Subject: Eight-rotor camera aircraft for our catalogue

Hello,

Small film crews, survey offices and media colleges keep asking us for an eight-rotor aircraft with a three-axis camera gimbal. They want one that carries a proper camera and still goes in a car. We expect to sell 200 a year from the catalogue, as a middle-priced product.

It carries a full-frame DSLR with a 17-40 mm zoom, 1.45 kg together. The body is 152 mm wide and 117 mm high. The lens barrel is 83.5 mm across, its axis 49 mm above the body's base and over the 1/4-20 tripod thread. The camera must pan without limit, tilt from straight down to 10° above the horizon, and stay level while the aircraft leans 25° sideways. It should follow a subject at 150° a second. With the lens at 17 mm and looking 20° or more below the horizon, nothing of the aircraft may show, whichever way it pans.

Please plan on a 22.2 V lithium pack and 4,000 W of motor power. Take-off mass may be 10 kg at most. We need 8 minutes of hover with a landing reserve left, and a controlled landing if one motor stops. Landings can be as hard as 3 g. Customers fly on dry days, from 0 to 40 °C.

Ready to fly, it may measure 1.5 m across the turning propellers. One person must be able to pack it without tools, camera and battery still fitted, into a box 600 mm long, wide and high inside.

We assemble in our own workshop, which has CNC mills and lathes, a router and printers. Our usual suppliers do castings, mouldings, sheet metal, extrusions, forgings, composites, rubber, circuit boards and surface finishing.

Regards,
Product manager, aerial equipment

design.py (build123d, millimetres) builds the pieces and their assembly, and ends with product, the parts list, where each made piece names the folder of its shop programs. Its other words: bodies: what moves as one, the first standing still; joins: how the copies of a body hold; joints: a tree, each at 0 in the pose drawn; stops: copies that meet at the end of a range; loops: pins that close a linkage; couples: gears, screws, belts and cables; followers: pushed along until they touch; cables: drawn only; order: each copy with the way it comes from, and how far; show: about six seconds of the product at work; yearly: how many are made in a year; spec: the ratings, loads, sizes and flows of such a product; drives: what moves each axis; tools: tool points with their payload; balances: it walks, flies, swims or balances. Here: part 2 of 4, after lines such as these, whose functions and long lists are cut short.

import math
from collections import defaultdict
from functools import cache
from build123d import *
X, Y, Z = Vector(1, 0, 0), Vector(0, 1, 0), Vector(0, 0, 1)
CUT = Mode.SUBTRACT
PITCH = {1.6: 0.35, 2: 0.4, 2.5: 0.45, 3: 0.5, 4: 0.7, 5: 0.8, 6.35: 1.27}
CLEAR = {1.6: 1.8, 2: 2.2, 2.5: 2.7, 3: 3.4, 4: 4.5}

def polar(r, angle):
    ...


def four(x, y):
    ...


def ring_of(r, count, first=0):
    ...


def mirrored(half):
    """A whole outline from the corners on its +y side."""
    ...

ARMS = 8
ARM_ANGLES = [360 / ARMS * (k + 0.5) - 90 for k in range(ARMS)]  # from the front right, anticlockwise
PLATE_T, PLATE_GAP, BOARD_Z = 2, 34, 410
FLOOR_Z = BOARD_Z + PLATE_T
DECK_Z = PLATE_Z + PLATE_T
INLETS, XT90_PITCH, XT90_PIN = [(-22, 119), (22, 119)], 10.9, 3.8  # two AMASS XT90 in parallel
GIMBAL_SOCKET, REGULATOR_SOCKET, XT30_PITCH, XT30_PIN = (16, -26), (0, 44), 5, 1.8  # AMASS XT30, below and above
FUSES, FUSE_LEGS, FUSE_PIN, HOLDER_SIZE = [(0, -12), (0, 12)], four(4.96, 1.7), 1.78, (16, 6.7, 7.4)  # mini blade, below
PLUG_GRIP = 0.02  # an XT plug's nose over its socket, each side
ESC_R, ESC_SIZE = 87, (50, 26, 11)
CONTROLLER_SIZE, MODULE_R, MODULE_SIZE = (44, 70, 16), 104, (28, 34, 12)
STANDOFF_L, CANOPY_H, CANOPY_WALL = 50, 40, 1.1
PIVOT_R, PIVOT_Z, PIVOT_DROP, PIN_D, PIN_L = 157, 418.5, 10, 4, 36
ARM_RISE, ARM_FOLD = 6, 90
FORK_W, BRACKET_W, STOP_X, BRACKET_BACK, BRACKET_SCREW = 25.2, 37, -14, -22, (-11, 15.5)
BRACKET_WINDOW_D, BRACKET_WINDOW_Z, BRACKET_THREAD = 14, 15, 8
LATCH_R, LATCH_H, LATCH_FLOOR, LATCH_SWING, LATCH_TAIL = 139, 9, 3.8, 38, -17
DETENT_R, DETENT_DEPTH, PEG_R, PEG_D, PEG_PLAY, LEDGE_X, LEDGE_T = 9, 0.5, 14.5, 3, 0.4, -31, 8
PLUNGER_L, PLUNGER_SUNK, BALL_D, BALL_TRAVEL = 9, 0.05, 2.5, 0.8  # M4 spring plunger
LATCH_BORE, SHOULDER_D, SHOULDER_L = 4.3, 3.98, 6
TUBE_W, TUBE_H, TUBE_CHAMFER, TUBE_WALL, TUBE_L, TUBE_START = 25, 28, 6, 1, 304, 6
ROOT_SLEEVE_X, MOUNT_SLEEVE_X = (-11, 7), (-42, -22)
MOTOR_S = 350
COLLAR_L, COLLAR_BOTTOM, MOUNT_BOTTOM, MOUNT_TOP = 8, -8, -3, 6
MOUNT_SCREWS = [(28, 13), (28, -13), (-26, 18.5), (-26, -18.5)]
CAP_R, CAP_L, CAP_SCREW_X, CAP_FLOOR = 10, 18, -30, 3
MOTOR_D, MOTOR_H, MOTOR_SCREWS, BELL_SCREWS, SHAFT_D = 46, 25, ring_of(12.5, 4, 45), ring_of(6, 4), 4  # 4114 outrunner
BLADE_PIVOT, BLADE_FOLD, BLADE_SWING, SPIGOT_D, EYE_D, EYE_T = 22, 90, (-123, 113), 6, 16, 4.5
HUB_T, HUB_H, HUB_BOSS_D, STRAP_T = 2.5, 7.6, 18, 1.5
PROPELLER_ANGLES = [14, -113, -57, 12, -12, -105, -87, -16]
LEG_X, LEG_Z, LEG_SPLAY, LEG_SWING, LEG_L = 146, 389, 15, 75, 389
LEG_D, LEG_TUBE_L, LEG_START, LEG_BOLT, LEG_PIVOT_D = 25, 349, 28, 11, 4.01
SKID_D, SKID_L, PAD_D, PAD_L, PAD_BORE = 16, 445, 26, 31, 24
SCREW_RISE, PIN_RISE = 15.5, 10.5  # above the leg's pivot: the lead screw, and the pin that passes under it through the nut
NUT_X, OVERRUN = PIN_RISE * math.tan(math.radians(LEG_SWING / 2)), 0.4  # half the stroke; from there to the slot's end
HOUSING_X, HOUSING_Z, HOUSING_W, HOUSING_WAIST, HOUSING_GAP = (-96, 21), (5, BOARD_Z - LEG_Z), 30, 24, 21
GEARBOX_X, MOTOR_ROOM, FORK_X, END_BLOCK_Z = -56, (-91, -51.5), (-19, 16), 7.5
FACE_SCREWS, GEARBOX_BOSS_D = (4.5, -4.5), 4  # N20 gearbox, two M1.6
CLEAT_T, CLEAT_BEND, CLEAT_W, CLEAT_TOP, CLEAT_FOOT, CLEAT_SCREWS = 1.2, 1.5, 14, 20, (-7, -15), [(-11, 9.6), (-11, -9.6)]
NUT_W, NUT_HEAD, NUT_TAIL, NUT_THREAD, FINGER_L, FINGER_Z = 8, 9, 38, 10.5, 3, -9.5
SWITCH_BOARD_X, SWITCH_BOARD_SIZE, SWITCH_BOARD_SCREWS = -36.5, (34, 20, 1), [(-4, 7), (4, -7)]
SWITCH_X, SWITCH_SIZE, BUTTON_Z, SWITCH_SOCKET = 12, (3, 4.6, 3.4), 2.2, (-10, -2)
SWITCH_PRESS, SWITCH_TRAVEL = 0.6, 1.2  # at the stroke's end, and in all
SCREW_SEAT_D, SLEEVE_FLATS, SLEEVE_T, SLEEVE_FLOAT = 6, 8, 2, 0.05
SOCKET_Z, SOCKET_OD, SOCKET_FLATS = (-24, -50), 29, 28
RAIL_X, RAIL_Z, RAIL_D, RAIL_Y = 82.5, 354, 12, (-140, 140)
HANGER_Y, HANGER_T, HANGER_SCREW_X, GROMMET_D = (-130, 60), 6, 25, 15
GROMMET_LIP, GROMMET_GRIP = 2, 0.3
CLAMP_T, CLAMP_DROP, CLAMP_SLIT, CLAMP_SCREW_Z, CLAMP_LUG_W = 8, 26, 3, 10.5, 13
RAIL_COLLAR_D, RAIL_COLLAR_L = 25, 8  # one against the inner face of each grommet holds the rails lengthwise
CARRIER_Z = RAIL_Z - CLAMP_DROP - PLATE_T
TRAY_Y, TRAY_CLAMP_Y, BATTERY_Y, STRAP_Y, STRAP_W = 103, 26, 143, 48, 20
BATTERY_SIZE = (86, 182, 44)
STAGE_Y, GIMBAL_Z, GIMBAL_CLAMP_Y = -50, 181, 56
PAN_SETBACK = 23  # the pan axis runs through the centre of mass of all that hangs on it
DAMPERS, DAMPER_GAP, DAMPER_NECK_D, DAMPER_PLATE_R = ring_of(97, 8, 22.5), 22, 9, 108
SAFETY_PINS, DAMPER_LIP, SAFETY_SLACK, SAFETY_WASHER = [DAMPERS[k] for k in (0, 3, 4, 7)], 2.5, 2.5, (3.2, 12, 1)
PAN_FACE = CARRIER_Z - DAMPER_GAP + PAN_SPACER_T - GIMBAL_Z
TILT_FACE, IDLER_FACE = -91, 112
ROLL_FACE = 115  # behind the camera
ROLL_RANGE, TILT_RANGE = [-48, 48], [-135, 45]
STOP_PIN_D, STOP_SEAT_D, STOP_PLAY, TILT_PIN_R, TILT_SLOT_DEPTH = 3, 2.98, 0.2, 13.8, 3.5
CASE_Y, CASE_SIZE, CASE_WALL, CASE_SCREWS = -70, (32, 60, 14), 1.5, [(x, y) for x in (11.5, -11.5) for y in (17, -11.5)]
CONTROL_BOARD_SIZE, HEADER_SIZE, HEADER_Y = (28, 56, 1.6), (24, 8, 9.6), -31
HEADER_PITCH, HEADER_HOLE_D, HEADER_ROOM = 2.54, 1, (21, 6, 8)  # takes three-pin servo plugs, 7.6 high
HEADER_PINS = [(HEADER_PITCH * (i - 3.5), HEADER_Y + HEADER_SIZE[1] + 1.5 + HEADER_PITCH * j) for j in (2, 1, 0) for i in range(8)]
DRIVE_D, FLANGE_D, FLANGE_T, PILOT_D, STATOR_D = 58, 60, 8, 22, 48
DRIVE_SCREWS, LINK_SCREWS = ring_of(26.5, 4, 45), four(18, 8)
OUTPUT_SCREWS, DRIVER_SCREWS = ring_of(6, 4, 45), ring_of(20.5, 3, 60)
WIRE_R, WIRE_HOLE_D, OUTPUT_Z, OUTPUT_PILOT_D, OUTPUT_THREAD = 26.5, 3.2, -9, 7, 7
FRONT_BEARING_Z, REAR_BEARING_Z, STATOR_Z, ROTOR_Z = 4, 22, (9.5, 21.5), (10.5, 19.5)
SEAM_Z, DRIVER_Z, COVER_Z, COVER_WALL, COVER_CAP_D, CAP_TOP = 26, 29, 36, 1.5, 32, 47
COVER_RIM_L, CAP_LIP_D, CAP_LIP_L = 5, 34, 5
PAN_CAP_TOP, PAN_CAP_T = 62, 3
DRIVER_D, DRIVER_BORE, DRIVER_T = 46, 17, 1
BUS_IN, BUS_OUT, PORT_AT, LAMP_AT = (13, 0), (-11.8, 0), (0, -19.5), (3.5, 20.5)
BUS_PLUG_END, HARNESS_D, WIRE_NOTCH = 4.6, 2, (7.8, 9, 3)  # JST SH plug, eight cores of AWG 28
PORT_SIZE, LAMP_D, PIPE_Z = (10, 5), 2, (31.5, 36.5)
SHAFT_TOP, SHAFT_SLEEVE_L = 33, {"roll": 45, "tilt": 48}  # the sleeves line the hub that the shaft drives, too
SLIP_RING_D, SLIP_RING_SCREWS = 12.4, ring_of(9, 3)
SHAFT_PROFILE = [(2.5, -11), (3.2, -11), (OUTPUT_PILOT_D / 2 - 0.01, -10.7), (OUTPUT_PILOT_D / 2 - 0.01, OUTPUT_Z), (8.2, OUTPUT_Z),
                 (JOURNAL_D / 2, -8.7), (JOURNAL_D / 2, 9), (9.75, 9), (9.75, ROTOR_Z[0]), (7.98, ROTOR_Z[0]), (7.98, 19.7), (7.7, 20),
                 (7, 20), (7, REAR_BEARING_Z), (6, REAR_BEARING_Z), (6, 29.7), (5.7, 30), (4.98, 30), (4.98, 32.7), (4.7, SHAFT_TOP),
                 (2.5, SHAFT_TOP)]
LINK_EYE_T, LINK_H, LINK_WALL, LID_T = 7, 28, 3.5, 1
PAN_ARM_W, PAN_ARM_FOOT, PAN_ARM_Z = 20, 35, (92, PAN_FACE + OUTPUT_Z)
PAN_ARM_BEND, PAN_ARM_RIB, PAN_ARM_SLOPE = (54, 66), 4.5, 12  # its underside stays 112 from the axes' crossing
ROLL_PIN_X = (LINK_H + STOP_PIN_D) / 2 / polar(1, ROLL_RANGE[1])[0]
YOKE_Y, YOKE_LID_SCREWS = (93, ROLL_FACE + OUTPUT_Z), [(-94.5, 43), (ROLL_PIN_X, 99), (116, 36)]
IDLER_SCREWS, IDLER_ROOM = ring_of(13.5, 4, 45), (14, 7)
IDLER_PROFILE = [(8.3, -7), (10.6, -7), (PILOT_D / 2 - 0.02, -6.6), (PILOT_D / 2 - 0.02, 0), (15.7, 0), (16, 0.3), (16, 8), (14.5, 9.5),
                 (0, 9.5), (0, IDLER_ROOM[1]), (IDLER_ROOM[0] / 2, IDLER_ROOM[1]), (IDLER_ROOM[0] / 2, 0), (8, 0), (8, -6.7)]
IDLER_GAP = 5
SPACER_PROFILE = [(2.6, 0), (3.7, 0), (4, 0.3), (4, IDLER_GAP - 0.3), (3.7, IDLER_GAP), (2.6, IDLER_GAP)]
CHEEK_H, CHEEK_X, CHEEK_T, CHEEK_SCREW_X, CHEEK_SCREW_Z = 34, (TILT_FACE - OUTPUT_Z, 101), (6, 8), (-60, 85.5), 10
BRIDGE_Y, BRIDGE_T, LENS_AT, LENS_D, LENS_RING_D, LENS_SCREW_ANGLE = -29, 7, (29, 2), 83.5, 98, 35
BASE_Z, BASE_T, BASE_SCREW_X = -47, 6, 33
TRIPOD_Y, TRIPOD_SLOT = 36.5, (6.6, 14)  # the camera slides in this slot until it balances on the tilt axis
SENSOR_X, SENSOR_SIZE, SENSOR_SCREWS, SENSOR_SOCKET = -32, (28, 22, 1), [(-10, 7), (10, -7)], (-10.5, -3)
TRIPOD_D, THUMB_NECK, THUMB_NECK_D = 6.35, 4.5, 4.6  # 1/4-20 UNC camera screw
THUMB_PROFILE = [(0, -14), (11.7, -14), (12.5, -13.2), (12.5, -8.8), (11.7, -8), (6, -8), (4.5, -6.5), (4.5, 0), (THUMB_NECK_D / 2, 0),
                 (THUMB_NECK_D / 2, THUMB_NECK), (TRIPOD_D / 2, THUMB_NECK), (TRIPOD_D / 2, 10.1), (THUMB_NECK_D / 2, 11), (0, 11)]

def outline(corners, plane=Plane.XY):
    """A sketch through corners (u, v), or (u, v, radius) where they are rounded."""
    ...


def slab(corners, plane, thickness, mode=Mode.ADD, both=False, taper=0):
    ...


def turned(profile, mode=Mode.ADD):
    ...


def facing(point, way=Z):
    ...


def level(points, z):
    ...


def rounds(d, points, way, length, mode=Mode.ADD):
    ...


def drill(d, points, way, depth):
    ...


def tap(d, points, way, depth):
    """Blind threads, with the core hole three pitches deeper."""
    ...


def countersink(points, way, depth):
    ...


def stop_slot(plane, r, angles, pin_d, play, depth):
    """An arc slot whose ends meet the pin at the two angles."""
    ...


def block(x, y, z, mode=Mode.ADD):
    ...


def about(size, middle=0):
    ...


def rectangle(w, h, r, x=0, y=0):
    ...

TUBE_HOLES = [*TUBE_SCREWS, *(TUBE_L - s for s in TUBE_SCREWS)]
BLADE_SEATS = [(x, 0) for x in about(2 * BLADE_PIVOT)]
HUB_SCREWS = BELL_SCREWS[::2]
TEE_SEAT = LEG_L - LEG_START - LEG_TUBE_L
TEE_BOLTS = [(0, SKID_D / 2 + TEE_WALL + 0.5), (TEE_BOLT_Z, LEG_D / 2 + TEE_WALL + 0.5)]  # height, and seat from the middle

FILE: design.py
@cache
def make_drive_shaft():
    with BuildPart() as part:
        turned(SHAFT_PROFILE)
        tap(2.5, level(OUTPUT_SCREWS, OUTPUT_Z), Z, OUTPUT_THREAD)
    return part.part


def cover_profile(top, lid, hole=0):
    rim, cap, lip, room = FLANGE_D / 2, COVER_CAP_D / 2, CAP_LIP_D / 2, STATOR_D / 2
    return [(room + 0.3, SEAM_Z), (DRIVE_D / 2 - 0.4, SEAM_Z), (rim, COVER_Z - COVER_RIM_L), (rim, COVER_Z - 0.3), (rim - 0.3, COVER_Z),
            (cap, COVER_Z), (cap, top - CAP_LIP_L), (lip, top - CAP_LIP_L), (lip, top - 1), (lip - 1, top),
            (hole / 2, top), (hole / 2, top - lid), (cap - COVER_WALL, top - lid),
            (cap - COVER_WALL, COVER_Z - COVER_WALL), (room, COVER_Z - COVER_WALL), (room, SEAM_Z + 0.3)]


COVER_PROFILE, PAN_COVER_PROFILE = cover_profile(CAP_TOP, COVER_WALL), cover_profile(PAN_CAP_TOP, PAN_CAP_T, SLIP_RING_D + 0.1)


def drive_cover(profile):
    """The cover with its screw holes, wire notch, service port and lamp hole."""
    turned(profile)
    drill(CLEAR[2.5], level(DRIVE_SCREWS, SEAM_Z), Z, COVER_Z - SEAM_Z)
    slab(rectangle(*WIRE_NOTCH, WIRE_R - 2.6), Plane.XY.offset(SEAM_Z), COVER_Z - COVER_WALL - SEAM_Z, CUT)
    slab(rectangle(*PORT_SIZE, 1.6, *PORT_AT), Plane.XY.offset(COVER_Z), -COVER_WALL, CUT)
    drill(LAMP_D, [(*LAMP_AT, COVER_Z)], -Z, COVER_WALL)


@cache
def make_drive_cover():
    with BuildPart() as part:
        drive_cover(COVER_PROFILE)
    return part.part


@cache
def make_pan_cover():
    with BuildPart() as part:
        drive_cover(PAN_COVER_PROFILE)
        drill(2, level(SLIP_RING_SCREWS, PAN_CAP_TOP), -Z, PAN_CAP_T)
    return part.part


PAN_EYE_Y = ROLL_FACE - LINK_EYE_T
PAN_ARM_KNEE = (PAN_EYE_Y - 2, PAN_ARM_Z[0])
PAN_ARM_NOSE, PAN_ARM_BACK = PAN_SETBACK - 11, ROLL_FACE + 6
PAN_ARM_CENTRE = (PAN_ARM_KNEE[0] - PAN_ARM_BEND[0], PAN_ARM_KNEE[1] - PAN_ARM_BEND[0] * math.tan(math.radians(45 - PAN_ARM_SLOPE / 2)))
PAN_ARM_LID_SCREWS = [(PAN_SETBACK + 16, PAN_ARM_Z[1] - PAN_ARM_RIB / 2),
                      *(tuple(c + v for c, v in zip(PAN_ARM_CENTRE, polar(PAN_ARM_BEND[0] + PAN_ARM_RIB / 2, a))) for a in (55, 10))]


def pan_arm_under(y, inside=0, r=0):
    """A corner on the arm's rising underside, or so far inside it."""
    c, s = polar(1, PAN_ARM_SLOPE)
    return (y, PAN_ARM_KNEE[1] + ((PAN_ARM_KNEE[0] - y) * s + inside) / c, r)


def pan_arm_side(inset=0):
    """The arm seen from the side, above the roll drive."""
    front, back, nose, top = PAN_ARM_KNEE[0] + inset, PAN_ARM_BACK - inset, PAN_ARM_NOSE + inset, PAN_ARM_Z[1] - inset
    return [pan_arm_under(nose, inset, 2), pan_arm_under(front, inset, PAN_ARM_BEND[0] + inset), (front, PAN_ARM_FOOT + inset, 2.6),
            (back, PAN_ARM_FOOT + inset, 2.6), (back, top, PAN_ARM_BEND[1] - inset), (nose, top, 2)]


@cache
def make_pan_arm():
    """A thin-walled arch with an eye for the roll drive; its room opens downward at the pan shaft's screws."""
    high, arm, floor, rib, mouth = PAN_ARM_Z[1], PAN_ARM_W / 2, 2.5, PAN_ARM_RIB, PAN_SETBACK + 8
    front, back, roof = PAN_ARM_KNEE[0] + rib, PAN_ARM_BACK - 2, high - rib
    screws = [(x, y + PAN_SETBACK) for x, y in OUTPUT_SCREWS]
    eye = [(PAN_EYE_Y, -26, 2), (ROLL_FACE, -26, 2), (ROLL_FACE, PAN_ARM_FOOT), (PAN_EYE_Y, PAN_ARM_FOOT)]
    room = [(0, roof), (0, PAN_ARM_Z[0]), (mouth, PAN_ARM_Z[0]), pan_arm_under(mouth, 1.5, 0.5), pan_arm_under(mouth + 14, 1.5, 10),
            pan_arm_under(mouth + 28, rib, 10), pan_arm_under(front, rib, PAN_ARM_BEND[0] + rib), (front, PAN_ARM_FOOT + 2, 2.6),
            (back, PAN_ARM_FOOT + 2, 2.6), (back, roof, PAN_ARM_BEND[1] - 2)]
    with BuildPart() as part:
        slab(pan_arm_side(), Plane.YZ, arm, both=True)
        slab(eye, Plane.YZ, LINK_H / 2, both=True)
        slab(room, Plane.YZ.offset(arm), floor - PAN_ARM_W, CUT)
        tap(2, [(arm, y, z) for y, z in PAN_ARM_LID_SCREWS], -X, 5)
        slab(rectangle(3.6, 18, 1.7, ROLL_FACE - LINK_EYE_T / 2, WIRE_R + 5.5), Plane.YZ.offset(-2.5), LINK_H, CUT)
        drill(4.5, [(0, ROLL_FACE, WIRE_R + 0.8)], -Y, LINK_EYE_T / 2)
        drill(PILOT_D, [(0, PAN_EYE_Y, 0)], Y, LINK_EYE_T)
        countersink([(x, PAN_EYE_Y, z) for z, x in LINK_SCREWS], Y, LINK_EYE_T)
        drill(OUTPUT_PILOT_D, [(0, PAN_SETBACK, high)], -Z, rib)
        drill(CLEAR[2.5], level(screws, high), -Z, rib)
    return part.part


@cache
def make_pan_arm_lid():
    with BuildPart() as part:
        slab(pan_arm_side(0.3), Plane.XY, LID_T)
        drill(CLEAR[2], level(PAN_ARM_LID_SCREWS, 0), Z, LID_T)
    return part.part


def yoke_plan(left_end, right_end):
    (front, back), left, right = YOKE_Y, TILT_FACE + LINK_EYE_T, IDLER_FACE - LINK_EYE_T
    return [(TILT_FACE, left_end), (TILT_FACE, 32, 6), (TILT_FACE - 8, 40, 6), (TILT_FACE - 8, back, 40), (IDLER_FACE + 8, back, 40),
            (IDLER_FACE + 8, 28, 6), (IDLER_FACE, 20, 6), (IDLER_FACE, right_end), (right, right_end),
            (right, front, 26), (left, front, 26), (left, left_end)]


@cache
def make_yoke():
    """A thin-walled channel that carries the harness to the tilt drive."""
    (front, back), left, right, top = YOKE_Y, TILT_FACE + LINK_EYE_T, IDLER_FACE - LINK_EYE_T, LINK_H / 2
    web, r = about(7, ROLL_PIN_X), 3.2
    left_room = [(left - 2, 47, r), (TILT_FACE - 6, 47, r), (TILT_FACE - 6, back - LINK_WALL, 37),
                 (web[0], back - LINK_WALL, r), (web[0], front + 2, r), (left - 2, front + 2, 28)]
    right_room = [(web[1], back - 2, r), (IDLER_FACE + 6, back - 2, 38), (IDLER_FACE + 6, 40, r),
                  (right + 2, 40, r), (right + 2, front + 2, 28), (web[1], front + 2, r)]
    wire_way = [(TILT_FACE - 1, WIRE_R - 2), (left - 1.5, WIRE_R - 2, 1.8), (left - 1.5, 53, 1.8),
                (left - 5.5, 53), (left - 5.5, WIRE_R + 5), (TILT_FACE - 1, WIRE_R + 2)]
    with BuildPart() as part:
        slab(yoke_plan(-26, -14), Plane.XY, top, both=True)
        for room in (left_room, right_room):
            slab(room, Plane.XY.offset(2 - top), LINK_H, CUT)
        slab(wire_way, Plane.XY.offset(-2), LINK_H, CUT)
        tap(2, level(YOKE_LID_SCREWS, top), -Z, 5)
        drill(PILOT_D, [(TILT_FACE, 0, 0), (right, 0, 0)], X, LINK_EYE_T)
        countersink([(left, y, z) for y, z in LINK_SCREWS], -X, LINK_EYE_T)
        drill(2, [(right, y, z) for y, z in IDLER_SCREWS], X, LINK_EYE_T)
        drill(OUTPUT_PILOT_D, [(0, back, 0)], -Y, LINK_WALL)
        drill(CLEAR[2.5], [(x, back, z) for x, z in OUTPUT_SCREWS], -Y, LINK_WALL)
        drill(5, [(x, front, z) for x, z in OUTPUT_SCREWS], Y, 2)
        drill(STOP_SEAT_D, [(ROLL_PIN_X, front, 0)], Y, back - front)
        drill(STOP_SEAT_D, [(TILT_FACE, -TILT_PIN_R, 0)], X, LINK_EYE_T)
    return part.part


@cache
def make_yoke_lid():
    with BuildPart() as part:
        slab(yoke_plan(20, 16), Plane.XY, LID_T)
        drill(CLEAR[2], level(YOKE_LID_SCREWS, 0), Z, LID_T)
    return part.part


@cache
def make_idler_cap():
    with BuildPart() as part:
        turned(IDLER_PROFILE)
        drill(CLEAR[2], level(IDLER_SCREWS, 0), Z, 10)
        drill(4.2, level(IDLER_SCREWS, 6), Z, 4)
    return part.part


@cache
def make_idler_spacer():
    with BuildPart() as part:
        turned(SPACER_PROFILE)
    return part.part


def cheek(side):
    """A dog-leg from the tilt axis to the back of the lens bridge; side 0 is driven, side 1 idles."""
    face, inward = CHEEK_X[side], (1, -1)[side]
    inner, tip = face + inward * CHEEK_T[side], CHEEK_SCREW_X[side] + inward * 6
    slab([(face, 14, 2), (face, BRIDGE_Y + 8, 2), (face + inward * 8, BRIDGE_Y), (tip, BRIDGE_Y), (tip, BRIDGE_Y + 7, 1),
          (inner, BRIDGE_Y + 7, 7.5), (inner, 14, 2)], Plane.XY, CHEEK_H / 2, both=True)
    drill(3, [(CHEEK_SCREW_X[side], BRIDGE_Y, z) for z in about(2 * CHEEK_SCREW_Z)], Y, 8)


@cache
def make_drive_cheek():
    with BuildPart() as part:
        cheek(0)
        drill(OUTPUT_PILOT_D, [(CHEEK_X[0], 0, 0)], X, CHEEK_T[0])
        drill(CLEAR[2.5], [(CHEEK_X[0], y, z) for y, z in OUTPUT_SCREWS], X, CHEEK_T[0])
        stop_slot(Plane((CHEEK_X[0], 0, 0), x_dir=-Y, z_dir=X), TILT_PIN_R, TILT_RANGE, STOP_PIN_D, STOP_PLAY, TILT_SLOT_DEPTH)
    return part.part


@cache
def make_idler_cheek():
    with BuildPart() as part:
        cheek(1)
        drill(5, [(CHEEK_X[1], 0, 0)], -X, CHEEK_T[1])
    return part.part


BRIDGE_HOLES = [(x, z) for x in CHEEK_SCREW_X for z in about(2 * CHEEK_SCREW_Z)]
BASE_HOLES = [(x, BRIDGE_Y - BRIDGE_T / 2) for x in about(2 * BASE_SCREW_X, LENS_AT[0])]
LENS_SCREW_WAY = Vector(polar(1, LENS_SCREW_ANGLE)[0], 0, polar(1, LENS_SCREW_ANGLE)[1])
LENS_SCREW_AT = Vector(LENS_AT[0], BRIDGE_Y - BRIDGE_T / 2, LENS_AT[1]) + LENS_SCREW_WAY * LENS_D / 2


@cache
def make_lens_bridge():
    """The front of the cradle, with the ring that steadies the lens."""
    (x, z), back = LENS_AT, Plane.XZ.offset(-BRIDGE_Y)
    shape = [(-68, -17, 2), (-58, -17), (-10, -28, 6), (x - 39, BASE_Z), (x + 39, BASE_Z), (x + 48, -38, 10),
             (92, -22, 4), (92, 17, 2), (x, 22), (-58, 20), (-68, 17, 2)]
    with BuildPart() as part:
        slab(shape, back, BRIDGE_T)
        rounds(LENS_RING_D - 0.4, [(x, BRIDGE_Y, z)], -Y, BRIDGE_T)
        drill(LENS_D + 1, [(x, BRIDGE_Y, z)], -Y, BRIDGE_T)
        countersink([(u, BRIDGE_Y - BRIDGE_T, v) for u, v in BRIDGE_HOLES], Y, BRIDGE_T)
        drill(2, [(SENSOR_X + u, BRIDGE_Y, -v) for u, v in SENSOR_SCREWS], -Y, BRIDGE_T)
        drill(3, [LENS_SCREW_AT], LENS_SCREW_WAY, 10)
        tap(3, level(BASE_HOLES, BASE_Z), Z, 7)
    return part.part


@cache
def make_camera_base():
    x, front = LENS_AT[0], BRIDGE_Y - BRIDGE_T
    half = [(43, front - 1, 3), (43, front + 14, 6), (22, 10, 20), (22, TRIPOD_Y + 14, 10)]
    with BuildPart() as part:
        slab([*((x + u, v, r) for u, v, r in half), *((x - u, v, r) for u, v, r in reversed(half))], Plane.XY.offset(BASE_Z), -BASE_T)
        slab([(x + 24, -22, 4), (x + 11, 14, 5), (x - 11, 14, 5), (x - 24, -22, 4)], Plane.XY.offset(BASE_Z), -BASE_T, CUT)
        slab(rectangle(*TRIPOD_SLOT, 3.2, x, TRIPOD_Y), Plane.XY.offset(BASE_Z), -BASE_T, CUT)
        countersink(level(BASE_HOLES, BASE_Z - BASE_T), Z, BASE_T)
    return part.part


@cache
def make_camera_screw():
    with BuildPart() as part:
        turned(THUMB_PROFILE)
    return part.part


# Bought parts

def ring(bore, outside, low, high):
    turned([(bore / 2, low), (outside / 2, low), (outside / 2, high), (bore / 2, high)])


@cache
def make_ring(bore, outside, height, edge=0):
    with BuildPart() as part:
        ring(bore, outside, 0, height)
        if edge:
            chamfer(part.edges().filter_by(GeomType.CIRCLE), edge)
    return part.part


@cache
def make_screw(kind, d, length):
    """Origin in the face that bears on the work, the shank toward -z."""
    r, tip = d / 2, 0.12 * d
    shank = [(0, -length), (r - tip, -length), (r, tip - length)]
    if kind == "ISO7380":
        head, high, key = {2.5: (4.7, 1.4, 1.5), 3: (5.7, 1.65, 2), 4: (7.6, 2.2, 2.5)}[d]
        top = [(r, 0), (head / 2, 0), (head / 2, 0.15 * high), (0.46 * head, 0.4 * high),
               (0.34 * head, 0.78 * high), (0.25 * head, high), (0, high)]
    elif kind == "ISO4762":
        head, high, key = {1.6: (3, 1.6, 1.5), 2: (3.8, 2, 1.5), 2.5: (4.5, 2.5, 2), 3: (5.5, 3, 2.5), 5: (8.5, 5, 4)}[d]
        top = [(r, 0), (head / 2, 0), (head / 2, 0.9 * high), (0.46 * head, high), (0, high)]
    else:
        high, key, top = 0, 2, [(r, -1.86), (3.36, 0), (0, 0)]
    with BuildPart() as part:
        turned(shank + top)
        slab(ring_of(key / math.sqrt(3), 6), Plane.XY.offset(high), -0.35 * d, CUT)
    return part.part


@cache
def make_lock_nut(d):
    flats, hexagon, high = {2.5: (5, 2, 2.75), 3: (5.5, 2.4, 4)}[d]
    with BuildPart() as part:
        slab(ring_of(flats / math.sqrt(3), 6), Plane.XY, hexagon)
        turned([(0, hexagon), (0.47 * flats, hexagon), (0.4 * flats, high), (0, high)])
        drill(d, [(0, 0, 0)], Z, high)
    return part.part


@cache
def make_dowel(d, length):
    r, lead = d / 2, d / 10
    with BuildPart() as part:
        turned([(0, 0), (r - lead, 0), (r, lead), (r, length - lead), (r - lead, length), (0, length)])
    return part.part


@cache
def make_shoulder_screw(shoulder, thread_l):
    """With an M3 end; origin under its head."""
    r, end = SHOULDER_D / 2, -shoulder - thread_l
    with BuildPart() as part:
        turned([(0, end), (1.2, end), (1.5, end + 0.3), (1.5, -shoulder), (r, -shoulder), (r, 0), (3.5, 0), (3.5, 1.8, 0.5), (0, 1.8)])
        block(about(8), about(0.8), (0.9, 1.8), CUT)
    return part.part


@cache
def make_port_grommet():
    """Origin in the cover's outer face."""
    w, l = PORT_SIZE
    with BuildPart() as part:
        slab(rectangle(w - 0.04, l - 0.04, 1.6), Plane.XY, -COVER_WALL)
        slab(rectangle(w + 1.2, l + 1.2, 2.2), Plane.XY, 0.8)
        slab(rectangle(w - 1.6, l - 1.6, 0.8), Plane.XY, COVER_WALL, CUT, both=True)
    return part.part


@cache
def make_sleeve(bore, hole_d, length):
    """Lines a wire hole, with room for its glue."""
    with BuildPart() as part:
        ring(bore, hole_d - 0.04, 0, length)
    return part.part


@cache
def make_standoff(length):
    with BuildPart() as part:
        slab(ring_of(5.5 / math.sqrt(3), 6), Plane.XY, length)
        rounds(3, [(0, 0, 0)], -Z, 7)
        drill(3, [(0, 0, length)], -Z, 8)
    return part.part


@cache
def make_plunger():
    """Origin in the face that the ball stands out of."""
    with BuildPart() as part:
        turned([(0, -PLUNGER_L), (1.6, -PLUNGER_L), (2, 0.4 - PLUNGER_L), (2, -0.4), (1.6, 0), (0, 0)])
        drill(BALL_D + 0.04, [(0, 0, 0)], -Z, BALL_D + 0.5)
        block(about(4), about(0.6), (-PLUNGER_L, 0.8 - PLUNGER_L), CUT)
    return part.part


@cache
def make_plunger_ball():
    with BuildPart() as part:
        Sphere(BALL_D / 2)
    return part.part


@cache
def make_rail_collar():
    """Slit on one side, with its own screw across the slit."""
    r, screw = RAIL_COLLAR_D / 2, (RAIL_COLLAR_D + RAIL_D) / 4
    with BuildPart() as part:
        ring(RAIL_D, RAIL_COLLAR_D, 0, RAIL_COLLAR_L)
        chamfer(part.edges().filter_by(GeomType.CIRCLE), 0.4)
        block((0, r), about(1.2), (0, RAIL_COLLAR_L), CUT)
        drill(6, [(screw, 3, RAIL_COLLAR_L / 2)], Y, r)
        rounds(3, [(screw, -1, RAIL_COLLAR_L / 2)], Y, 4)
        rounds(5.5, [(screw, 3, RAIL_COLLAR_L / 2)], Y, 3)
    return part.part


@cache
def make_motor_base():
    """With the tube that holds the stator and the two bearings."""
    with BuildPart() as part:
        turned([(4.5, 0), (MOTOR_D / 2 - 2, 0), (MOTOR_D / 2, 2), (MOTOR_D / 2, 4), (6, 4),
                (6, 18), (4.5, 18), (4.5, 14), (3.5, 14), (3.5, 4), (4.5, 4)])
        drill(3, level(MOTOR_SCREWS, 0), Z, 4)
        for a in range(0, 360, 90):
            slab(mirrored([(19, 6, 2), (11.5, 2.5, 1)]), Plane.XY.rotated((0, 0, a)), 4, CUT)
    return part.part


@cache
def make_motor_stator():
    with BuildPart() as part:
        ring(12, 21, 7, 16)
        for k in range(18):
            slab(rectangle(4.2, 12, 1.8, 0, 11.5), Plane.YZ.rotated((0, 0, 20 * k)).offset(12), 6.8)
            slab(rectangle(2, 8, 0, 0, 11.5), Plane.YZ.rotated((0, 0, 20 * k)).offset(10), 10)
    return part.part


@cache
def make_motor_bell():
    """Six spokes, the magnet ring, and the shaft with its clip."""
    r = MOTOR_D / 2
    with BuildPart() as part:
        turned([(20.4, 4.6), (r, 4.6), (r, 19.5), (r - 1.5, 21), (9, MOTOR_H), (0, MOTOR_H), (0, 18),
                (2.7, 18), (2.7, 19), (9, 19), (9, 22.5), (20.4, 19)])
        for a in range(30, 360, 60):
            slab(mirrored([(19.4, 9.2, 2), (10.5, 4.2, 2)]), Plane.XY.rotated((0, 0, a)).offset(18), MOTOR_H, CUT)
        drill(3, level(BELL_SCREWS, MOTOR_H), -Z, 6)
        rounds(SHAFT_D, [(0, 0, -1.5)], Z, MOTOR_H + 6.5)
        rounds(5.4, [(0, 0, 0)], -Z, 0.6)
    return part.part


@cache
def make_box(size, edge=1):
    with BuildPart() as part:
        slab(rectangle(*size[:2], 2 * edge), Plane.XY, size[2])
        chamfer(part.edges().group_by(Axis.Z)[-1], edge)
    return part.part


@cache
def make_flight_controller():
    w, l, h = CONTROLLER_SIZE
    with BuildPart() as part:
        slab(rectangle(w, l, 5), Plane.XY, h)
        chamfer(part.edges().group_by(Axis.Z)[-1], 1.5)
        for y in about(l - 12):
            slab(rectangle(w - 10, 8, 0.5, 0, y), Plane.XY.offset(h), -4, CUT)
    return part.part


def xt_outline(w, t, inset=0):
    """The keyed section of an XT plug."""
    c, w, t = min(2.5, t / 4), w / 2 - inset, t / 2 - inset
    return [(t, w - c), (t - c, w), (c - t, w), (-t, w - c), (-t, -w), (t, -w)]


@cache
def make_xt_socket(size, pitch, hole_d):
    w, t, h = size
    with BuildPart() as part:
        slab(xt_outline(w, t), Plane.XY, h)
        slab(xt_outline(w, t, t / 10), Plane.XY.offset(h), -h / 2, CUT)
        rounds(hole_d - 0.2, [(0, y, 0) for y in about(pitch)], -Z, PLATE_T + 1)
    return part.part


@cache
def make_xt_plug(size):
    """Origin in its socket's mouth."""
    w, t, h = size
    with BuildPart() as part:
        slab(xt_outline(w, t), Plane.XY, h / 2)
        slab(xt_outline(w, t, t / 10 - PLUG_GRIP), Plane.XY, 0.1 - h / 2)
    return part.part


@cache
def make_fuse_holder():
    w, t, h = HOLDER_SIZE
    with BuildPart() as part:
        slab(rectangle(w, t, 0.5), Plane.XY, h)
        for x in about(8.1):
            block(about(3, x), about(0.8 - 2 * PLUG_GRIP), (0.2, h), CUT)
        rounds(FUSE_PIN - 0.3, level(FUSE_LEGS, 0), -Z, PLATE_T + 1)
    return part.part


@cache
def make_blade_fuse():
    """Mini blade fuse to ISO 8820-3; origin in its holder's mouth."""
    with BuildPart() as part:
        slab(rectangle(10.9, 3.8, 0.5), Plane.XY, 9)
        for x in about(8.1):
            block(about(2.8, x), about(0.8), (-7, 0))
    return part.part


@cache
def make_xt90_socket():
    """Right-angled, under the board, its mouth to the rear."""
    with BuildPart() as part:
        slab(xt_outline(21, 10), Plane((0, -4, -7), x_dir=Z, z_dir=Y), 20)
        block(about(18), (-4, 6), (-3, 0))
        slab(xt_outline(21, 10, 1), Plane((0, 16, -7), x_dir=Z, z_dir=Y), -10, CUT)
        rounds(XT90_PIN - 0.2, [(x, 0, 0) for x in about(XT90_PITCH)], Z, PLATE_T + 1)
    return part.part


@cache
def make_xt90_plug():
    with BuildPart() as part:
        slab(xt_outline(21, 10), Plane((0, 16, -7), x_dir=Z, z_dir=Y), 14)
        slab(xt_outline(21, 10, 1 - PLUG_GRIP), Plane((0, 16, -7), x_dir=Z, z_dir=Y), -9.9)
    return part.part


@cache
def make_battery():
    w, l, h = BATTERY_SIZE
    with BuildPart() as part:
        slab(rectangle(w, h, 4, 0, h / 2), Plane.XZ, l / 2, both=True)
    return part.part


@cache
def make_battery_strap():
    w, _, h = BATTERY_SIZE
    with BuildPart() as part:
        slab(rectangle(w + 3, h + PLATE_T + 3, 3, 0, (h - PLATE_T) / 2), Plane.XZ, STRAP_W / 2, both=True)
        slab(mirrored([(w / 2, (h + PLATE_T) / 2, 1), (-w / 2, (h + PLATE_T) / 2, 1)]),
             Plane.XZ.shift_origin((0, 0, (h - PLATE_T) / 2)), STRAP_W, CUT, both=True)
    return part.part


@cache
def make_grommet(bore_d, hole_d, wall):
    bore, groove, lip, half = bore_d / 2, hole_d / 2, hole_d / 2 + 1.2, wall / 2
    with BuildPart() as part:
        turned([(bore, -half - GROMMET_LIP), (lip, -half - GROMMET_LIP, 1), (lip, -half), (groove, -half), (groove, half),
                (lip, half), (lip, half + GROMMET_LIP, 1), (bore, half + GROMMET_LIP)])
    return part.part


@cache
def make_damper():
    neck, lip, gap = DAMPER_NECK_D / 2, DAMPER_NECK_D / 2 + 2.5, DAMPER_GAP
    end = -PLATE_T - DAMPER_LIP
    low = [(2, end), (lip - 1.5, end), (lip, -PLATE_T - 1), (lip, -PLATE_T), (neck, -PLATE_T), (neck, 0), (lip, 0)]
    with BuildPart() as part:
        turned([*low, (12.5, gap / 2, 13), *((r, gap - z) for r, z in reversed(low)), (2, gap - 2), (8.5, gap / 2, 9), (2, 2)])
    return part.part


@cache
def make_gearmotor():
    """N20, lying flat on the lead screw's axis."""
    with BuildPart() as part:
        rounds(12, [(-25, 0, 0)], X, 16)
        block((-25, 0), about(12), about(10), Mode.INTERSECT)
        block((-9, 0), about(12), about(10))
        rounds(GEARBOX_BOSS_D, [(0, 0, 0)], X, 0.7)
        drill(3, [(-5, 0, 0)], X, 6)
        drill(1.6, [(0, y, 0) for y in FACE_SCREWS], -X, 2.5)
    return part.part


LEAD_SCREW_L = HOUSING_X[1] + SLEEVE_FLOAT + SLEEVE_T - GEARBOX_X

@cache
def make_lead_screw():
    end = LEAD_SCREW_L
    with BuildPart() as part:
        turned([(0, -5), (1.48, -5), (1.48, 1), (2, 1), (2, end - 0.4), (1.6, end), (0, end)])
    return part.part


BUTTON_TIP = SWITCH_X - NUT_X - FINGER_L / 2


@cache
def make_limit_switch():
    """Its button looks toward +x."""
    l, w, h = SWITCH_SIZE
    with BuildPart() as part:
        block(about(l), about(w), (0, h))
        drill(1.65, [(BUTTON_TIP - 2.5 + SWITCH_PRESS - SWITCH_TRAVEL, 0, BUTTON_Z)], X, l)
    return part.part


@cache
def make_switch_button():
    """As the nut's finger holds it at the stroke's end."""
    with BuildPart() as part:
        rounds(1.6, [(BUTTON_TIP, 0, BUTTON_Z)], -X, 2.5)
    return part.part


@cache
def make_pin_header():
    """Right-angled, with its tails through the board; origin on the board's top, at its middle."""
    (w, l, h), (wide, deep, high), pin = HEADER_SIZE, HEADER_ROOM, 0.64
    with BuildPart() as part:
        block(about(w), (HEADER_Y, HEADER_Y + l), (0, h))
        block(about(wide), (HEADER_Y, HEADER_Y + deep), about(high, h / 2), CUT)
        for k, (x, y) in enumerate(HEADER_PINS):
            top, tip, tail = h / 2 + HEADER_PITCH * (1 - k // 8) + pin / 2, HEADER_Y + 0.5, -CONTROL_BOARD_SIZE[2] - 1
            slab([(tip, top), (tip, top - pin), (y - pin / 2, top - pin), (y - pin / 2, tail), (y + pin / 2, tail), (y + pin / 2, top)],
                 Plane.YZ.offset(x), pin / 2, both=True)
    return part.part


@cache
def make_slip_ring():
    with BuildPart() as part:
        turned([(2.5, -18), (SLIP_RING_D / 2, -18), (SLIP_RING_D / 2, 0), (12, 0), (12, 1.5),
                (SLIP_RING_D / 2, 1.5), (SLIP_RING_D / 2, 4), (0, 4), (0, -6), (2.5, -6)])
        drill(CLEAR[2], level(SLIP_RING_SCREWS, 0), Z, 1.5)
    return part.part


@cache
def make_slip_ring_rotor():
    with BuildPart() as part:
        turned([(1.2, 29 - PAN_CAP_TOP), (2.47, 29 - PAN_CAP_TOP), (2.47, -6.1), (0, -6.1), (0, -12), (1.2, -12)])
    return part.part


@cache
def make_camera():
    """A full-frame DSLR body; origin under its tripod socket, the lens toward -y."""
    axis = LENS_AT[1] - BASE_Z
    with BuildPart() as part:
        slab([(-94, 0, 6), (58, 0, 10), (58, 80, 20), (40, 94, 20), (-70, 96, 30), (-94, 84, 14)], Plane.XZ.offset(-24), 48)
        slab([(-94, 24, 8), (-94, -24), (58, -24, 12), (58, 24, 10)], Plane.XY, 100, Mode.INTERSECT)
        slab([(-24, 0, 3), (24, 0, 5), (24, 100), (-24, 100)], Plane.YZ, 100, Mode.INTERSECT, both=True)
        loft([outline(rectangle(w, d, r, -76, y), Plane.XY.offset(z)).face()
              for z, w, d, r, y in ((0, 35, 44, 15, -22), (35, 35, 44, 15, -22), (70, 35, 44, 15, -22),
                                    (82, 33, 38, 14, -19), (92, 24, 22, 9, -12))])
        loft([outline(rectangle(w, d, r, 0, y), Plane.XY.offset(z)).face()
              for z, w, d, r, y in ((70, 70, 64, 12, -5), (92, 64, 66, 14, -6), (106, 52, 62, 14, -6), (117, 32, 42, 10, 0))])
        rounds(76, [(0, -20, axis)], -Y, 20)
        rounds(21, [(43, 2, 85)], Z, 15)
        rounds(11, [(-76, -27, 78)], Vector(0, -1, 1.2), 10)
        slab(rectangle(76, 54, 3, 6, 42), Plane.XZ.offset(-24), -2)
        slab(rectangle(38, 22, 6, 0, 90), Plane.XZ.offset(-22), -10)
        drill(54, [(0, -40, axis)], Y, 6)
        drill(TRIPOD_D, [(0, 0, 0)], Z, 6.5)
    return part.part


@cache
def make_lens():
    r = LENS_D / 2
    with BuildPart() as part:
        turned([(0, -5), (26.9, -5), (26.9, 0), (34, 0), (36, 8), (r - 1, 12), (r - 1, 16), (r, 17), (r, 34), (r - 1.2, 35), (r - 1.2, 52),
                (r - 0.3, 53), (r - 0.3, 76), (r - 1.2, 77), (r - 1.2, 88), (r, 89), (r, 96),
                (r - 1, 97), (38.5, 97), (38.5, 93), (35.5, 93), (35.5, 92), (32, 90.3), (32, 89.6), (28, 88), (28, 87), (29, 87),
                (29, 85), (0, 85)])
    return part.part


@cache
def make_lens_glass():
    with BuildPart() as part:
        turned([(0, 85), (28.95, 85), (28.95, 87), (27.9, 87), (27.9, 88), (14, 93.5, 60), (0, 93.5)])
    return part.part


# Where each copy lies, what it moves with, and the order in which it goes in

PLACES, BODIES = defaultdict(list), defaultdict(list, frame=[])
JOINS, JOINTS, STOPS, LOOPS, COUPLES, FOLLOWERS, DRIVES, ORDER = [], [], [], [], [], [], [], []


def spot(place, point=(0, 0, 0)):
    return [round(v, 3) for v in (place * Pos(Vector(point))).position]


def heading(place, way=Z):
    return [round(v, 5) for v in (place * Pos(Vector(way))).position - place.position]


def copy(name, place, body):
    PLACES[name].append(place)
    BODIES[body].append(f"{name}-{len(PLACES[name])}")
    return BODIES[body][-1]


def fit(steps, name, place, body, way=Z, travel=30, **how):
    """One copy, brought in from its own way."""
    steps.append({"put": [copy(name, place, body)], "from": heading(place, way), "travel": travel, **how})
    return steps[-1]["put"][0]


def fit_all(steps, name, places, body, way=Z, travel=20):
    steps.append({"put": [copy(name, p, body) for p in places], "from": heading(places[0], way), "travel": travel})
    return steps[-1]["put"]


def screws(steps, name, place, points, way, body):
    """Screws whose heads look the given way."""
    return fit_all(steps, name, [place * facing(p, way) for p in points], body, travel=float(name.rpartition("x")[2]) + 2)


def unit(steps, parts, way, travel=30):
    """The parts of one bought unit, as (name, place, body), in one step."""
    steps.append({"put": [copy(*p) for p in parts], "from": way, "travel": travel})
    return steps[-1]["put"]


def group(steps, name, inner, way, travel):
    steps += [{"group": name, "steps": inner}, {"put": ["@" + name], "from": way, "travel": travel}]


def hinge(name, on, moves, place, way=Z, point=(0, 0, 0), **more):
    JOINTS.append({"name": name, "type": "hinge", "on": on, "moves": moves, "at": spot(place, point), "axis": heading(place, way), **more})


def stops(joint, ends, *copies):
    STOPS.extend({"joint": joint, "at": at, "between": list(copies)} for at in ends)


def bearing(steps, size, place, fixed, turning, way):
    return unit(steps, [(f"Bearing {size} outer", place, fixed), (f"Bearing {size} inner", place, turning)], heading(place, way))


STATIONS = [Rot(0, 0, a) for a in ARM_ANGLES]
PIVOTS = [s * Pos(PIVOT_R, 0, PIVOT_Z) for s in STATIONS]
ROOTS = [p * Rot(0, -ARM_RISE, 0) * Pos(0, 0, PIVOT_DROP) for p in PIVOTS]
MOUNTS = [r * Pos(MOTOR_S, 0, 0) for r in ROOTS]
MOTORS = [m * Pos(0, 0, MOUNT_TOP + PLATE_T) for m in MOUNTS]
ESCS = [Rot(0, 0, a + 180 / ARMS) * Pos(ESC_R, 0, FLOOR_Z) for a in ARM_ANGLES]
RETRACTS = [Rot(0, 0, a) * Pos(LEG_X, 0, LEG_Z) for a in (0, 180)]
GIMBAL = Pos(0, STAGE_Y - PAN_SETBACK, GIMBAL_Z)
PAN_DRIVE = GIMBAL * Pos(0, PAN_SETBACK, PAN_FACE)
ROLL_DRIVE = GIMBAL * Location(Plane((0, ROLL_FACE, 0), x_dir=Z, z_dir=Y))
TILT_DRIVE = GIMBAL * Location(Plane((TILT_FACE, 0, 0), x_dir=Y, z_dir=-X))
CASE = Pos(0, STAGE_Y + CASE_Y, CARRIER_Z + PLATE_T)
SENSOR = GIMBAL * Location(Plane((SENSOR_X, BRIDGE_Y, 0), x_dir=X, z_dir=Y))
MODULES = {name: STATIONS[k] * Pos(MODULE_R, 0, DECK_Z) for name, k in (("Radio receiver", 2), ("Regulator", 5), ("Retract controller", 6))}
# The compass hangs under the canopy's roof on the centre line, where the fields of opposite power leads cancel
COMPASS = Pos(0, 0, DECK_Z + STANDOFF_L) * Rot(0, 180, 0)
AUX = [facing((*GIMBAL_SOCKET, BOARD_Z), -Z) * Rot(0, 0, 90), Pos(*REGULATOR_SOCKET, FLOOR_Z) * Rot(0, 0, 90)]
HOME, UP, DOWN = Location(), [0, 0, 1], [0, 0, -1]


def rotor_place(k):
    return MOTORS[k] * Rot(0, 0, PROPELLER_ANGLES[k] - ARM_ANGLES[k])


def build_arm(k):
    n, root, mount, front = k + 1, ROOTS[k], MOUNTS[k], k in (0, ARMS - 1)
    arm, steps, motor = f"arm {n}", [], []
    fit(steps, "Arm tube", root * Pos(TUBE_START, 0, 0), arm)
    knuckle = fit(steps, "Arm root", root, arm, -X, 40)
    JOINS.append([fit(steps, "Root sleeve", root * facing((ROOT_SLEEVE_X[0], 0, 0), X), arm, -Z, 25), knuckle, "glue"])
    head = []
    frame = fit(head, "Orange mount" if front else "Black mount", mount, arm)
    JOINS.append([fit(head, "Mount sleeve", mount * facing((MOUNT_SLEEVE_X[0], 0, 0), X), arm, -Z, 55), frame, "glue"])
    group(steps, f"mount {n}", head, heading(mount, X), 40)
    for way in (Y, -Y):
        screws(steps, "Button screw M3x5", root, [Vector(TUBE_START + s, 0, 0) + way * TUBE_W / 2 for s in TUBE_HOLES], way, arm)
    cap = mount * Pos(CAP_SCREW_X, 0, COLLAR_BOTTOM) * Rot(180, 0, 0)
    fit(steps, "Red cap" if front else "Black cap", cap, arm)
    screws(steps, "Button screw M2.5x6", cap, [(0, 0, CAP_FLOOR)], Z, arm)
    fit(motor, "Motor plate", mount * Pos(0, 0, MOUNT_TOP), arm)
    fixed = [(f"Motor {name}", MOTORS[k] * Pos(0, 0, z), arm) for name, z in (("base", 0), ("stator", 0), ("bearing", 0), ("bearing", 14))]
    base, *_, bell = unit(motor, [*fixed, ("Motor bell", rotor_place(k), f"rotor {n}")], heading(mount))
    screws(motor, "Button screw M3x6", mount, level(MOTOR_SCREWS, MOUNT_TOP), -Z, arm)
    group(steps, f"motor {n}", motor, heading(mount), 30)
    screws(steps, "Cap screw M3x8", MOTORS[k], level(MOUNT_SCREWS, 0), Z, arm)
    bracket = fit(steps, "Hinge bracket", PIVOTS[k], "frame", -X, 40)
    window = PIVOTS[k] * facing((BRACKET_BACK, 0, FLOOR_Z + BRACKET_WINDOW_Z - PIVOT_Z), X)
    JOINS.append([fit(steps, "Bracket sleeve", window, "frame", -Z, 15), bracket, "glue"])
    JOINS.append([fit(steps, "Hinge pin", PIVOTS[k] * facing((0, -PIN_L / 2, 0), Y), "frame", Z, 45), bracket, "press"])
    seat = STATIONS[k] * Pos(LATCH_R - DETENT_R, 0, DECK_Z)
    unit(steps, [("Plunger", seat * Pos(0, 0, -PLUNGER_SUNK), "frame"),
                 ("Plunger ball", seat * Pos(0, 0, DETENT_DEPTH - BALL_D / 2), f"detent {n}")], UP, 12)
    group(ORDER, f"arm {n}", steps, UP, 60)
    across = (90 - PROPELLER_ANGLES[k] + ARM_ANGLES[k] + 180) % 360 - 180
    lens_down = {"tilt": -90} if k == 0 else {}  # the front right arm folds past the lens
    hinge(f"arm fold {n}", "frame", arm, PIVOTS[k], Y, range=[0, ARM_FOLD], holds_by=[f"Latch-{n}", knuckle],
          after={f"latch {n}": LATCH_SWING, f"rotor {n}": across, f"blade {n}a": BLADE_FOLD, f"blade {n}b": -BLADE_FOLD, **lens_down})
    stops(f"arm fold {n}", [0, ARM_FOLD], knuckle, bracket)
    hinge(f"rotor {n}", arm, f"rotor {n}", MOTORS[k])
    DRIVES.append({"joint": f"rotor {n}", "by": [base, bell], "rated": 0.6, "peak": 0.8, "speed": 45300, "brake": False})


def build_propeller(k):
    """Red hubs turn clockwise, black ones anticlockwise."""
    n, hub, colour = k + 1, rotor_place(k) * Pos(0, 0, MOTOR_H), ("Black", "Red")[k % 2]
    rotor = f"rotor {n}"
    fit(ORDER, f"{colour} hub", hub, rotor)
    for letter, turn in (("a", 0), ("b", 180)):
        seat, name = hub * Rot(0, 0, turn) * Pos(BLADE_PIVOT, 0, HUB_T), f"blade {n}{letter}"
        blade = fit(ORDER, ("Anticlockwise blade", "Clockwise blade")[k % 2], seat * Pos(0, 0, EYE_T / 2), name)
        washer = fit(ORDER, "Blade spring", seat * Pos(0, 0, EYE_T + 0.05), rotor)
        hinge(name, rotor, name, seat, range=sorted(a * (-1) ** k for a in BLADE_SWING), holds_by=[washer, blade])
    fit(ORDER, f"{colour} strap", hub * Pos(0, 0, HUB_H), rotor)
    screws(ORDER, "Button screw M3x14", hub, level(HUB_SCREWS, HUB_H + STRAP_T), Z, rotor)
    screws(ORDER, "Button screw M3x6", hub, level(BLADE_SEATS, HUB_H + STRAP_T), Z, rotor)


def build_latch(k, deck):
    name, detent, ball, seat = f"latch {k + 1}", f"detent {k + 1}", f"Plunger ball-{k + 1}", STATIONS[k] * Pos(LATCH_R, 0, DECK_Z)
    lever = fit(ORDER, "Latch", seat, name)
    fit(ORDER, "Latch screw", seat * Pos(0, 0, SHOULDER_L - PLATE_T), "frame", travel=15)
    hinge(name, "frame", name, seat, range=[0, LATCH_SWING], holds_by=[ball, lever])
    stops(name, [0, LATCH_SWING], lever, deck)
    flush = -DETENT_DEPTH - PLUNGER_SUNK
    JOINTS.append({"name": detent, "type": "slide", "on": "frame", "moves": detent, "at": spot(seat, (-DETENT_R, 0, -BALL_D / 2)),
                   "axis": UP, "range": [flush, round(flush + BALL_TRAVEL, 2)]})
    FOLLOWERS.append({"joint": detent, "between": [ball, lever], "toward": 1})


def bolt(steps, d, length, place, point, way, grip, body):
    """A screw through the work, and its lock nut."""
    screws(steps, f"{'Cap' if d < 3 else 'Button'} screw M{d}x{length}", place, [Vector(point) + way * grip / 2], way, body)
    fit(steps, f"Lock nut M{d}", place * facing(Vector(point) - way * grip / 2, -way), body, travel=10)


def build_leg(side, place):
    leg, nut, screw, steps, drive = f"{side} leg", f"{side} nut", f"{side} screw", [], []
    axis, lean = place * Pos(0, 0, SCREW_RISE), place * Rot(0, -LEG_SPLAY, 0)
    gearbox, cleat = axis * Pos(GEARBOX_X, 0, 0), place * Pos(GEARBOX_X, 0, HOUSING_Z[0])
    fit(steps, "Retract housing", place, "frame")
    case, spindle = unit(drive, [("Gearmotor", gearbox, "frame"), ("Lead screw", gearbox * facing((0, 0, 0), X), screw)], UP)
    fit(drive, "Motor cleat", cleat, "frame", X, 100)
    screws(drive, "Cap screw M1.6x3", gearbox, [(CLEAT_T, y, 0) for y in FACE_SCREWS], X, "frame")
    block_nut = fit(drive, "Retract nut", axis * Pos(NUT_X, 0, 0), nut, X, 60)
    fit(drive, "Thrust sleeve", axis * facing((FORK_X[1] - SLEEVE_FLOAT, 0, 0), X), screw, Z, 12)
    steps += [{"group": f"{side} actuator", "steps": drive},
              {"put": [f"@{side} actuator"], "path": [heading(place, -X * 7.5), heading(place, -Z * 35)]}]
    screws(steps, "Cap screw M2x5", cleat, level(CLEAT_SCREWS, -CLEAT_T), -Z, "frame")
    fit(steps, "Thrust sleeve", axis * facing((HOUSING_X[1] + SLEEVE_FLOAT, 0, 0), -X), screw, -Z, 10)
    fit(steps, "Trunnion", lean, leg, -Z, 40)
    fit(steps, "Leg pivot", place * facing(-Y * HOUSING_W / 2, -Y), "frame", travel=40)
    fit(steps, "Lock nut M3", place * facing(Y * HOUSING_W / 2, Y), "frame", travel=10)
    JOINS.append([fit(steps, "Nut pin", place * facing((NUT_X, -HOUSING_W / 2, PIN_RISE), Y), nut, Z, 35), block_nut, "press"])
    board_place, switches = place * Pos(SWITCH_BOARD_X, 0, HOUSING_Z[0] - SWITCH_BOARD_SIZE[2]), []
    board = fit(switches, "Switch board", board_place, "frame")
    for name, turn, out in ((f"{side} up switch", 0, SWITCH_PRESS), (f"{side} down switch", 180, 0)):
        seat = board_place * Rot(0, 0, turn) * Pos(-SWITCH_X, 0, SWITCH_BOARD_SIZE[2])
        switch, button = unit(switches, [("Limit switch", seat, "frame"), ("Switch button", seat * Pos(out, 0, 0), name)], UP, 10)
        JOINS.append([switch, board, "solder"])
        JOINTS.append({"name": name, "type": "slide", "on": "frame", "moves": name, "at": spot(seat, (0, 0, BUTTON_Z)),
                       "axis": heading(seat, X), "range": [SWITCH_PRESS - SWITCH_TRAVEL - out, SWITCH_PRESS - out]})
        FOLLOWERS.append({"joint": name, "between": [button, block_nut], "toward": 1})
    group(steps, f"{side} switches", switches, DOWN, 15)
    screws(steps, "Cap screw M2x5", board_place, level(SWITCH_BOARD_SCREWS, 0), -Z, "frame")
    foot = lean * Pos(0, 0, -LEG_L)
    fit(steps, "Leg tube", foot * Pos(0, 0, TEE_SEAT), leg, -Z)
    bolt(steps, 3, 35, lean, (0, 0, -LEG_START - LEG_BOLT), -Y, SOCKET_FLATS, leg)
    fit(steps, "Tee half", foot, leg, X)
    skid = fit(steps, "Skid tube", foot, leg, -X)
    fit(steps, "Tee half", foot * Rot(0, 0, 180), leg, X)
    for (z, seat), length in zip(TEE_BOLTS, (25, 35)):
        bolt(steps, 2.5, length, foot, (0, 0, z), X, 2 * seat, leg)
    for way in (Y, -Y):
        pad = "Red pad" if heading(foot, way)[1] < 0 else "Black pad"
        JOINS.append([fit(steps, pad, foot * facing(way * SKID_L / 2, way), leg), skid, "press"])
    group(ORDER, f"{side} landing gear", steps, DOWN, 40)
    hinge(leg, "frame", leg, place, -Y, range=[0, LEG_SWING], lifted=True)
    JOINTS.append({"name": nut, "type": "slide", "on": "frame", "moves": nut, "at": spot(axis),
                   "axis": heading(place, -X), "range": [0, round(2 * NUT_X, 2)], "lifted": True})
    hinge(screw, "frame", screw, axis, -X)  # its lead of 3.6 degrees locks itself, and the sleeves carry the landing
    LOOPS.append({"between": [leg, nut], "type": "slot", "at": spot(place, (NUT_X, 0, PIN_RISE)), "axis": heading(place, Y),
                  "along": heading(place, Vector(NUT_X, 0, PIN_RISE).normalized())})
    COUPLES.append({"follows": screw, "drive": nut, "ratio": -360 / PITCH[4], "between": [spindle, block_nut]})
    DRIVES.append({"joint": nut, "by": [case, spindle], "rated": 90, "peak": 200, "speed": 3.3, "brake": False})


def build_drive(name, place, on, moves, **limits):
    """One of the gimbal's three direct drives, as steps."""
    steps, rear, up = [], [], lambda z: place * Pos(0, 0, z)
    flange = fit(steps, "Drive flange", place, on)
    outer, inner = bearing(steps, 6803, up(FRONT_BEARING_Z), on, moves, Z)
    shaft = fit(steps, "Drive shaft", place, moves)
    rotor = fit(steps, "Drive rotor", up(ROTOR_Z[0]), moves)
    housing = fit(rear, "Drive housing", place, on)
    fit(rear, "Preload spring", up(REAR_BEARING_Z + 5), on, -Z)
    floating, _ = bearing(rear, 6801, up(REAR_BEARING_Z), on, moves, -Z)
    stator = fit(rear, "Drive stator", up(STATOR_Z[0]), on, -Z)
    group(steps, f"{name} stator", rear, heading(place), 40)
    if name != "pan":
        JOINS.append([fit(steps, "Harness sleeve", place * Pos(WIRE_R, 0, 0), on), housing, "glue"])
        sleeve = {"roll": "Shaft sleeve", "tilt": "Cheek sleeve"}[name]
        JOINS.append([fit(steps, sleeve, up(SHAFT_TOP - SHAFT_SLEEVE_L[name]), moves, travel=50), shaft, "glue"])
    magnet = fit(steps, "Encoder magnet", up(DRIVER_Z + DRIVER_T), moves)
    fit(steps, "Driver board", up(DRIVER_Z), on)
    screws(steps, "Cap screw M2x5", place, level(DRIVER_SCREWS, DRIVER_Z + DRIVER_T), Z, on)
    cover = fit(steps, "Pan cover" if name == "pan" else "Drive cover", place, on)
    JOINS.append([fit(steps, "Light pipe", place * Pos(*LAMP_AT, PIPE_Z[0]), on), cover, "glue"])
    screws(steps, "Cap screw M2.5x35", place, level(DRIVE_SCREWS, COVER_Z), Z, on)
    JOINS.extend([[outer, flange, "press"], [inner, shaft, "glue"], [floating, housing, "glue"],
                  [rotor, shaft, "glue"], [stator, housing, "glue"], [magnet, shaft, "glue"]])
    if name == "pan":
        JOINS.append([fit(steps, "Port grommet", place * Pos(*PORT_AT, COVER_Z), on), cover, "glue"])
        _, nose = unit(steps, [("Slip ring", up(PAN_CAP_TOP), on), ("Slip ring rotor", up(PAN_CAP_TOP), moves)], UP, 40)
        screws(steps, "Cap screw M2x5", place, level(SLIP_RING_SCREWS, PAN_CAP_TOP + 1.5), Z, on)
        JOINS.append([nose, shaft, "glue"])  # a dab of silicone that pulls free
    JOINTS.append({"name": name, "type": "hinge", "on": on, "moves": moves, "at": spot(place), "axis": heading(place), **limits})
    # The peak is what 22.2 V drives through the winding, 1.3 A
    DRIVES.append({"joint": name, "by": [stator, rotor], "rated": 0.3, "peak": 0.5, "speed": 200, "brake": False})
    return steps


def build_rails():
    """Hangers, collars and clamps are threaded on the two rails on a flat table, and then drawn tight."""
    steps, sides, lip = [], (RAIL_X, -RAIL_X), HANGER_T / 2 + GROMMET_LIP
    off_end = lambda y, way: abs(RAIL_Y[way.Y > 0] - y) + 15

    def hanger(y):
        inner = []
        fit(inner, "Rail hanger", Pos(0, y, BOARD_Z), "frame")
        grommets = fit_all(inner, "Grommet", [facing((x, y, RAIL_Z), Y) for x in sides], "frame")
        group(steps, f"hanger at {y}", inner, [0, -1, 0], 20)
        return grommets

    def thread_on(name, y, way, turn, clamps):
        places = [Pos(x, y, RAIL_Z) * Rot(0, 0, 0 if x > 0 else 180) * turn for x in sides]
        steps.append({"put": [copy(name, p, "frame") for p in places], "from": list(way), "travel": off_end(y, way)})
        JOINS.extend([piece, rail, "clamp"] for piece, rail in zip(steps[-1]["put"], rails))
        clamps += places

    grommets, clamps, collar = hanger(HANGER_Y[1]), [], Rot(90, 0, 0) * Rot(0, 0, 180) * Pos(0, 0, -RAIL_COLLAR_L / 2)
    rails = fit_all(steps, "Rail", [facing((x, RAIL_Y[0], RAIL_Z), Y) for x in sides], "frame", -Z, 100)
    for y in about(2 * TRAY_CLAMP_Y, TRAY_Y):
        thread_on("Rail clamp", y, Y, HOME, clamps)
    thread_on("Rail collar", HANGER_Y[1] - lip - RAIL_COLLAR_L / 2, -Y, collar, [])
    for y in about(2 * GIMBAL_CLAMP_Y, STAGE_Y)[::-1]:
        thread_on("Rail clamp", y, -Y, HOME, clamps)
    thread_on("Rail collar", HANGER_Y[0] + lip + RAIL_COLLAR_L / 2, -Y, collar, [])
    grommets = grommets + hanger(HANGER_Y[0])
    JOINS.extend([rail, grommet, "press"] for rail, grommet in zip(2 * rails, grommets))
    for place in clamps:
        screws(steps, "Button screw M3x12", place, [(CLAMP_LUG_W / 2, 0, CLAMP_SCREW_Z)], X, "frame")
    group(ORDER, "rails", steps, DOWN, 30)


def hang(y, spread):
    """Four screws from below hold a plate to its rail clamps."""
    screws(ORDER, "Button screw M4x8", Pos(0, y, 0), level(four(RAIL_X, spread), CARRIER_Z), -Z, "frame")


def build_cradle(steps):
    cheek_copy = fit(steps, "Drive cheek", GIMBAL, "cradle", X)
    stops("tilt", TILT_RANGE, cheek_copy, "Tilt stop pin-1")
    screws(steps, "Button screw M2.5x12", TILT_DRIVE, level(OUTPUT_SCREWS, OUTPUT_Z - CHEEK_T[0]), -Z, "cradle")
    fit(steps, "Idler cheek", GIMBAL, "cradle", -X)
    idler, bridge = GIMBAL * Location(Plane((IDLER_FACE, 0, 0), x_dir=Y, z_dir=X)), []
    face = CHEEK_X[1] - IDLER_FACE
    fit(steps, "Idler spacer", idler * Pos(0, 0, face), "cradle")
    bearing(steps, 625, idler * Pos(0, 0, face + IDLER_GAP), "yoke", "cradle", Z)
    screws(steps, "Cap screw M5x16", idler, [(0, 0, face + IDLER_GAP + 5)], Z, "cradle")
    fit(steps, "Idler cap", idler, "yoke")
    screws(steps, "Cap screw M2x12", idler, level(IDLER_SCREWS, 6), Z, "yoke")
    fit(bridge, "Lens bridge", GIMBAL, "cradle")
    fit(bridge, "Sensor board", SENSOR, "cradle")
    screws(bridge, "Cap screw M2x5", SENSOR, level(SENSOR_SCREWS, SENSOR_SIZE[2]), Z, "cradle")
    group(steps, "bridge", bridge, [0, -1, 0], 30)
    screws(steps, "Countersunk screw M3x12", GIMBAL, [(x, BRIDGE_Y - BRIDGE_T, z) for x, z in BRIDGE_HOLES], -Y, "cradle")
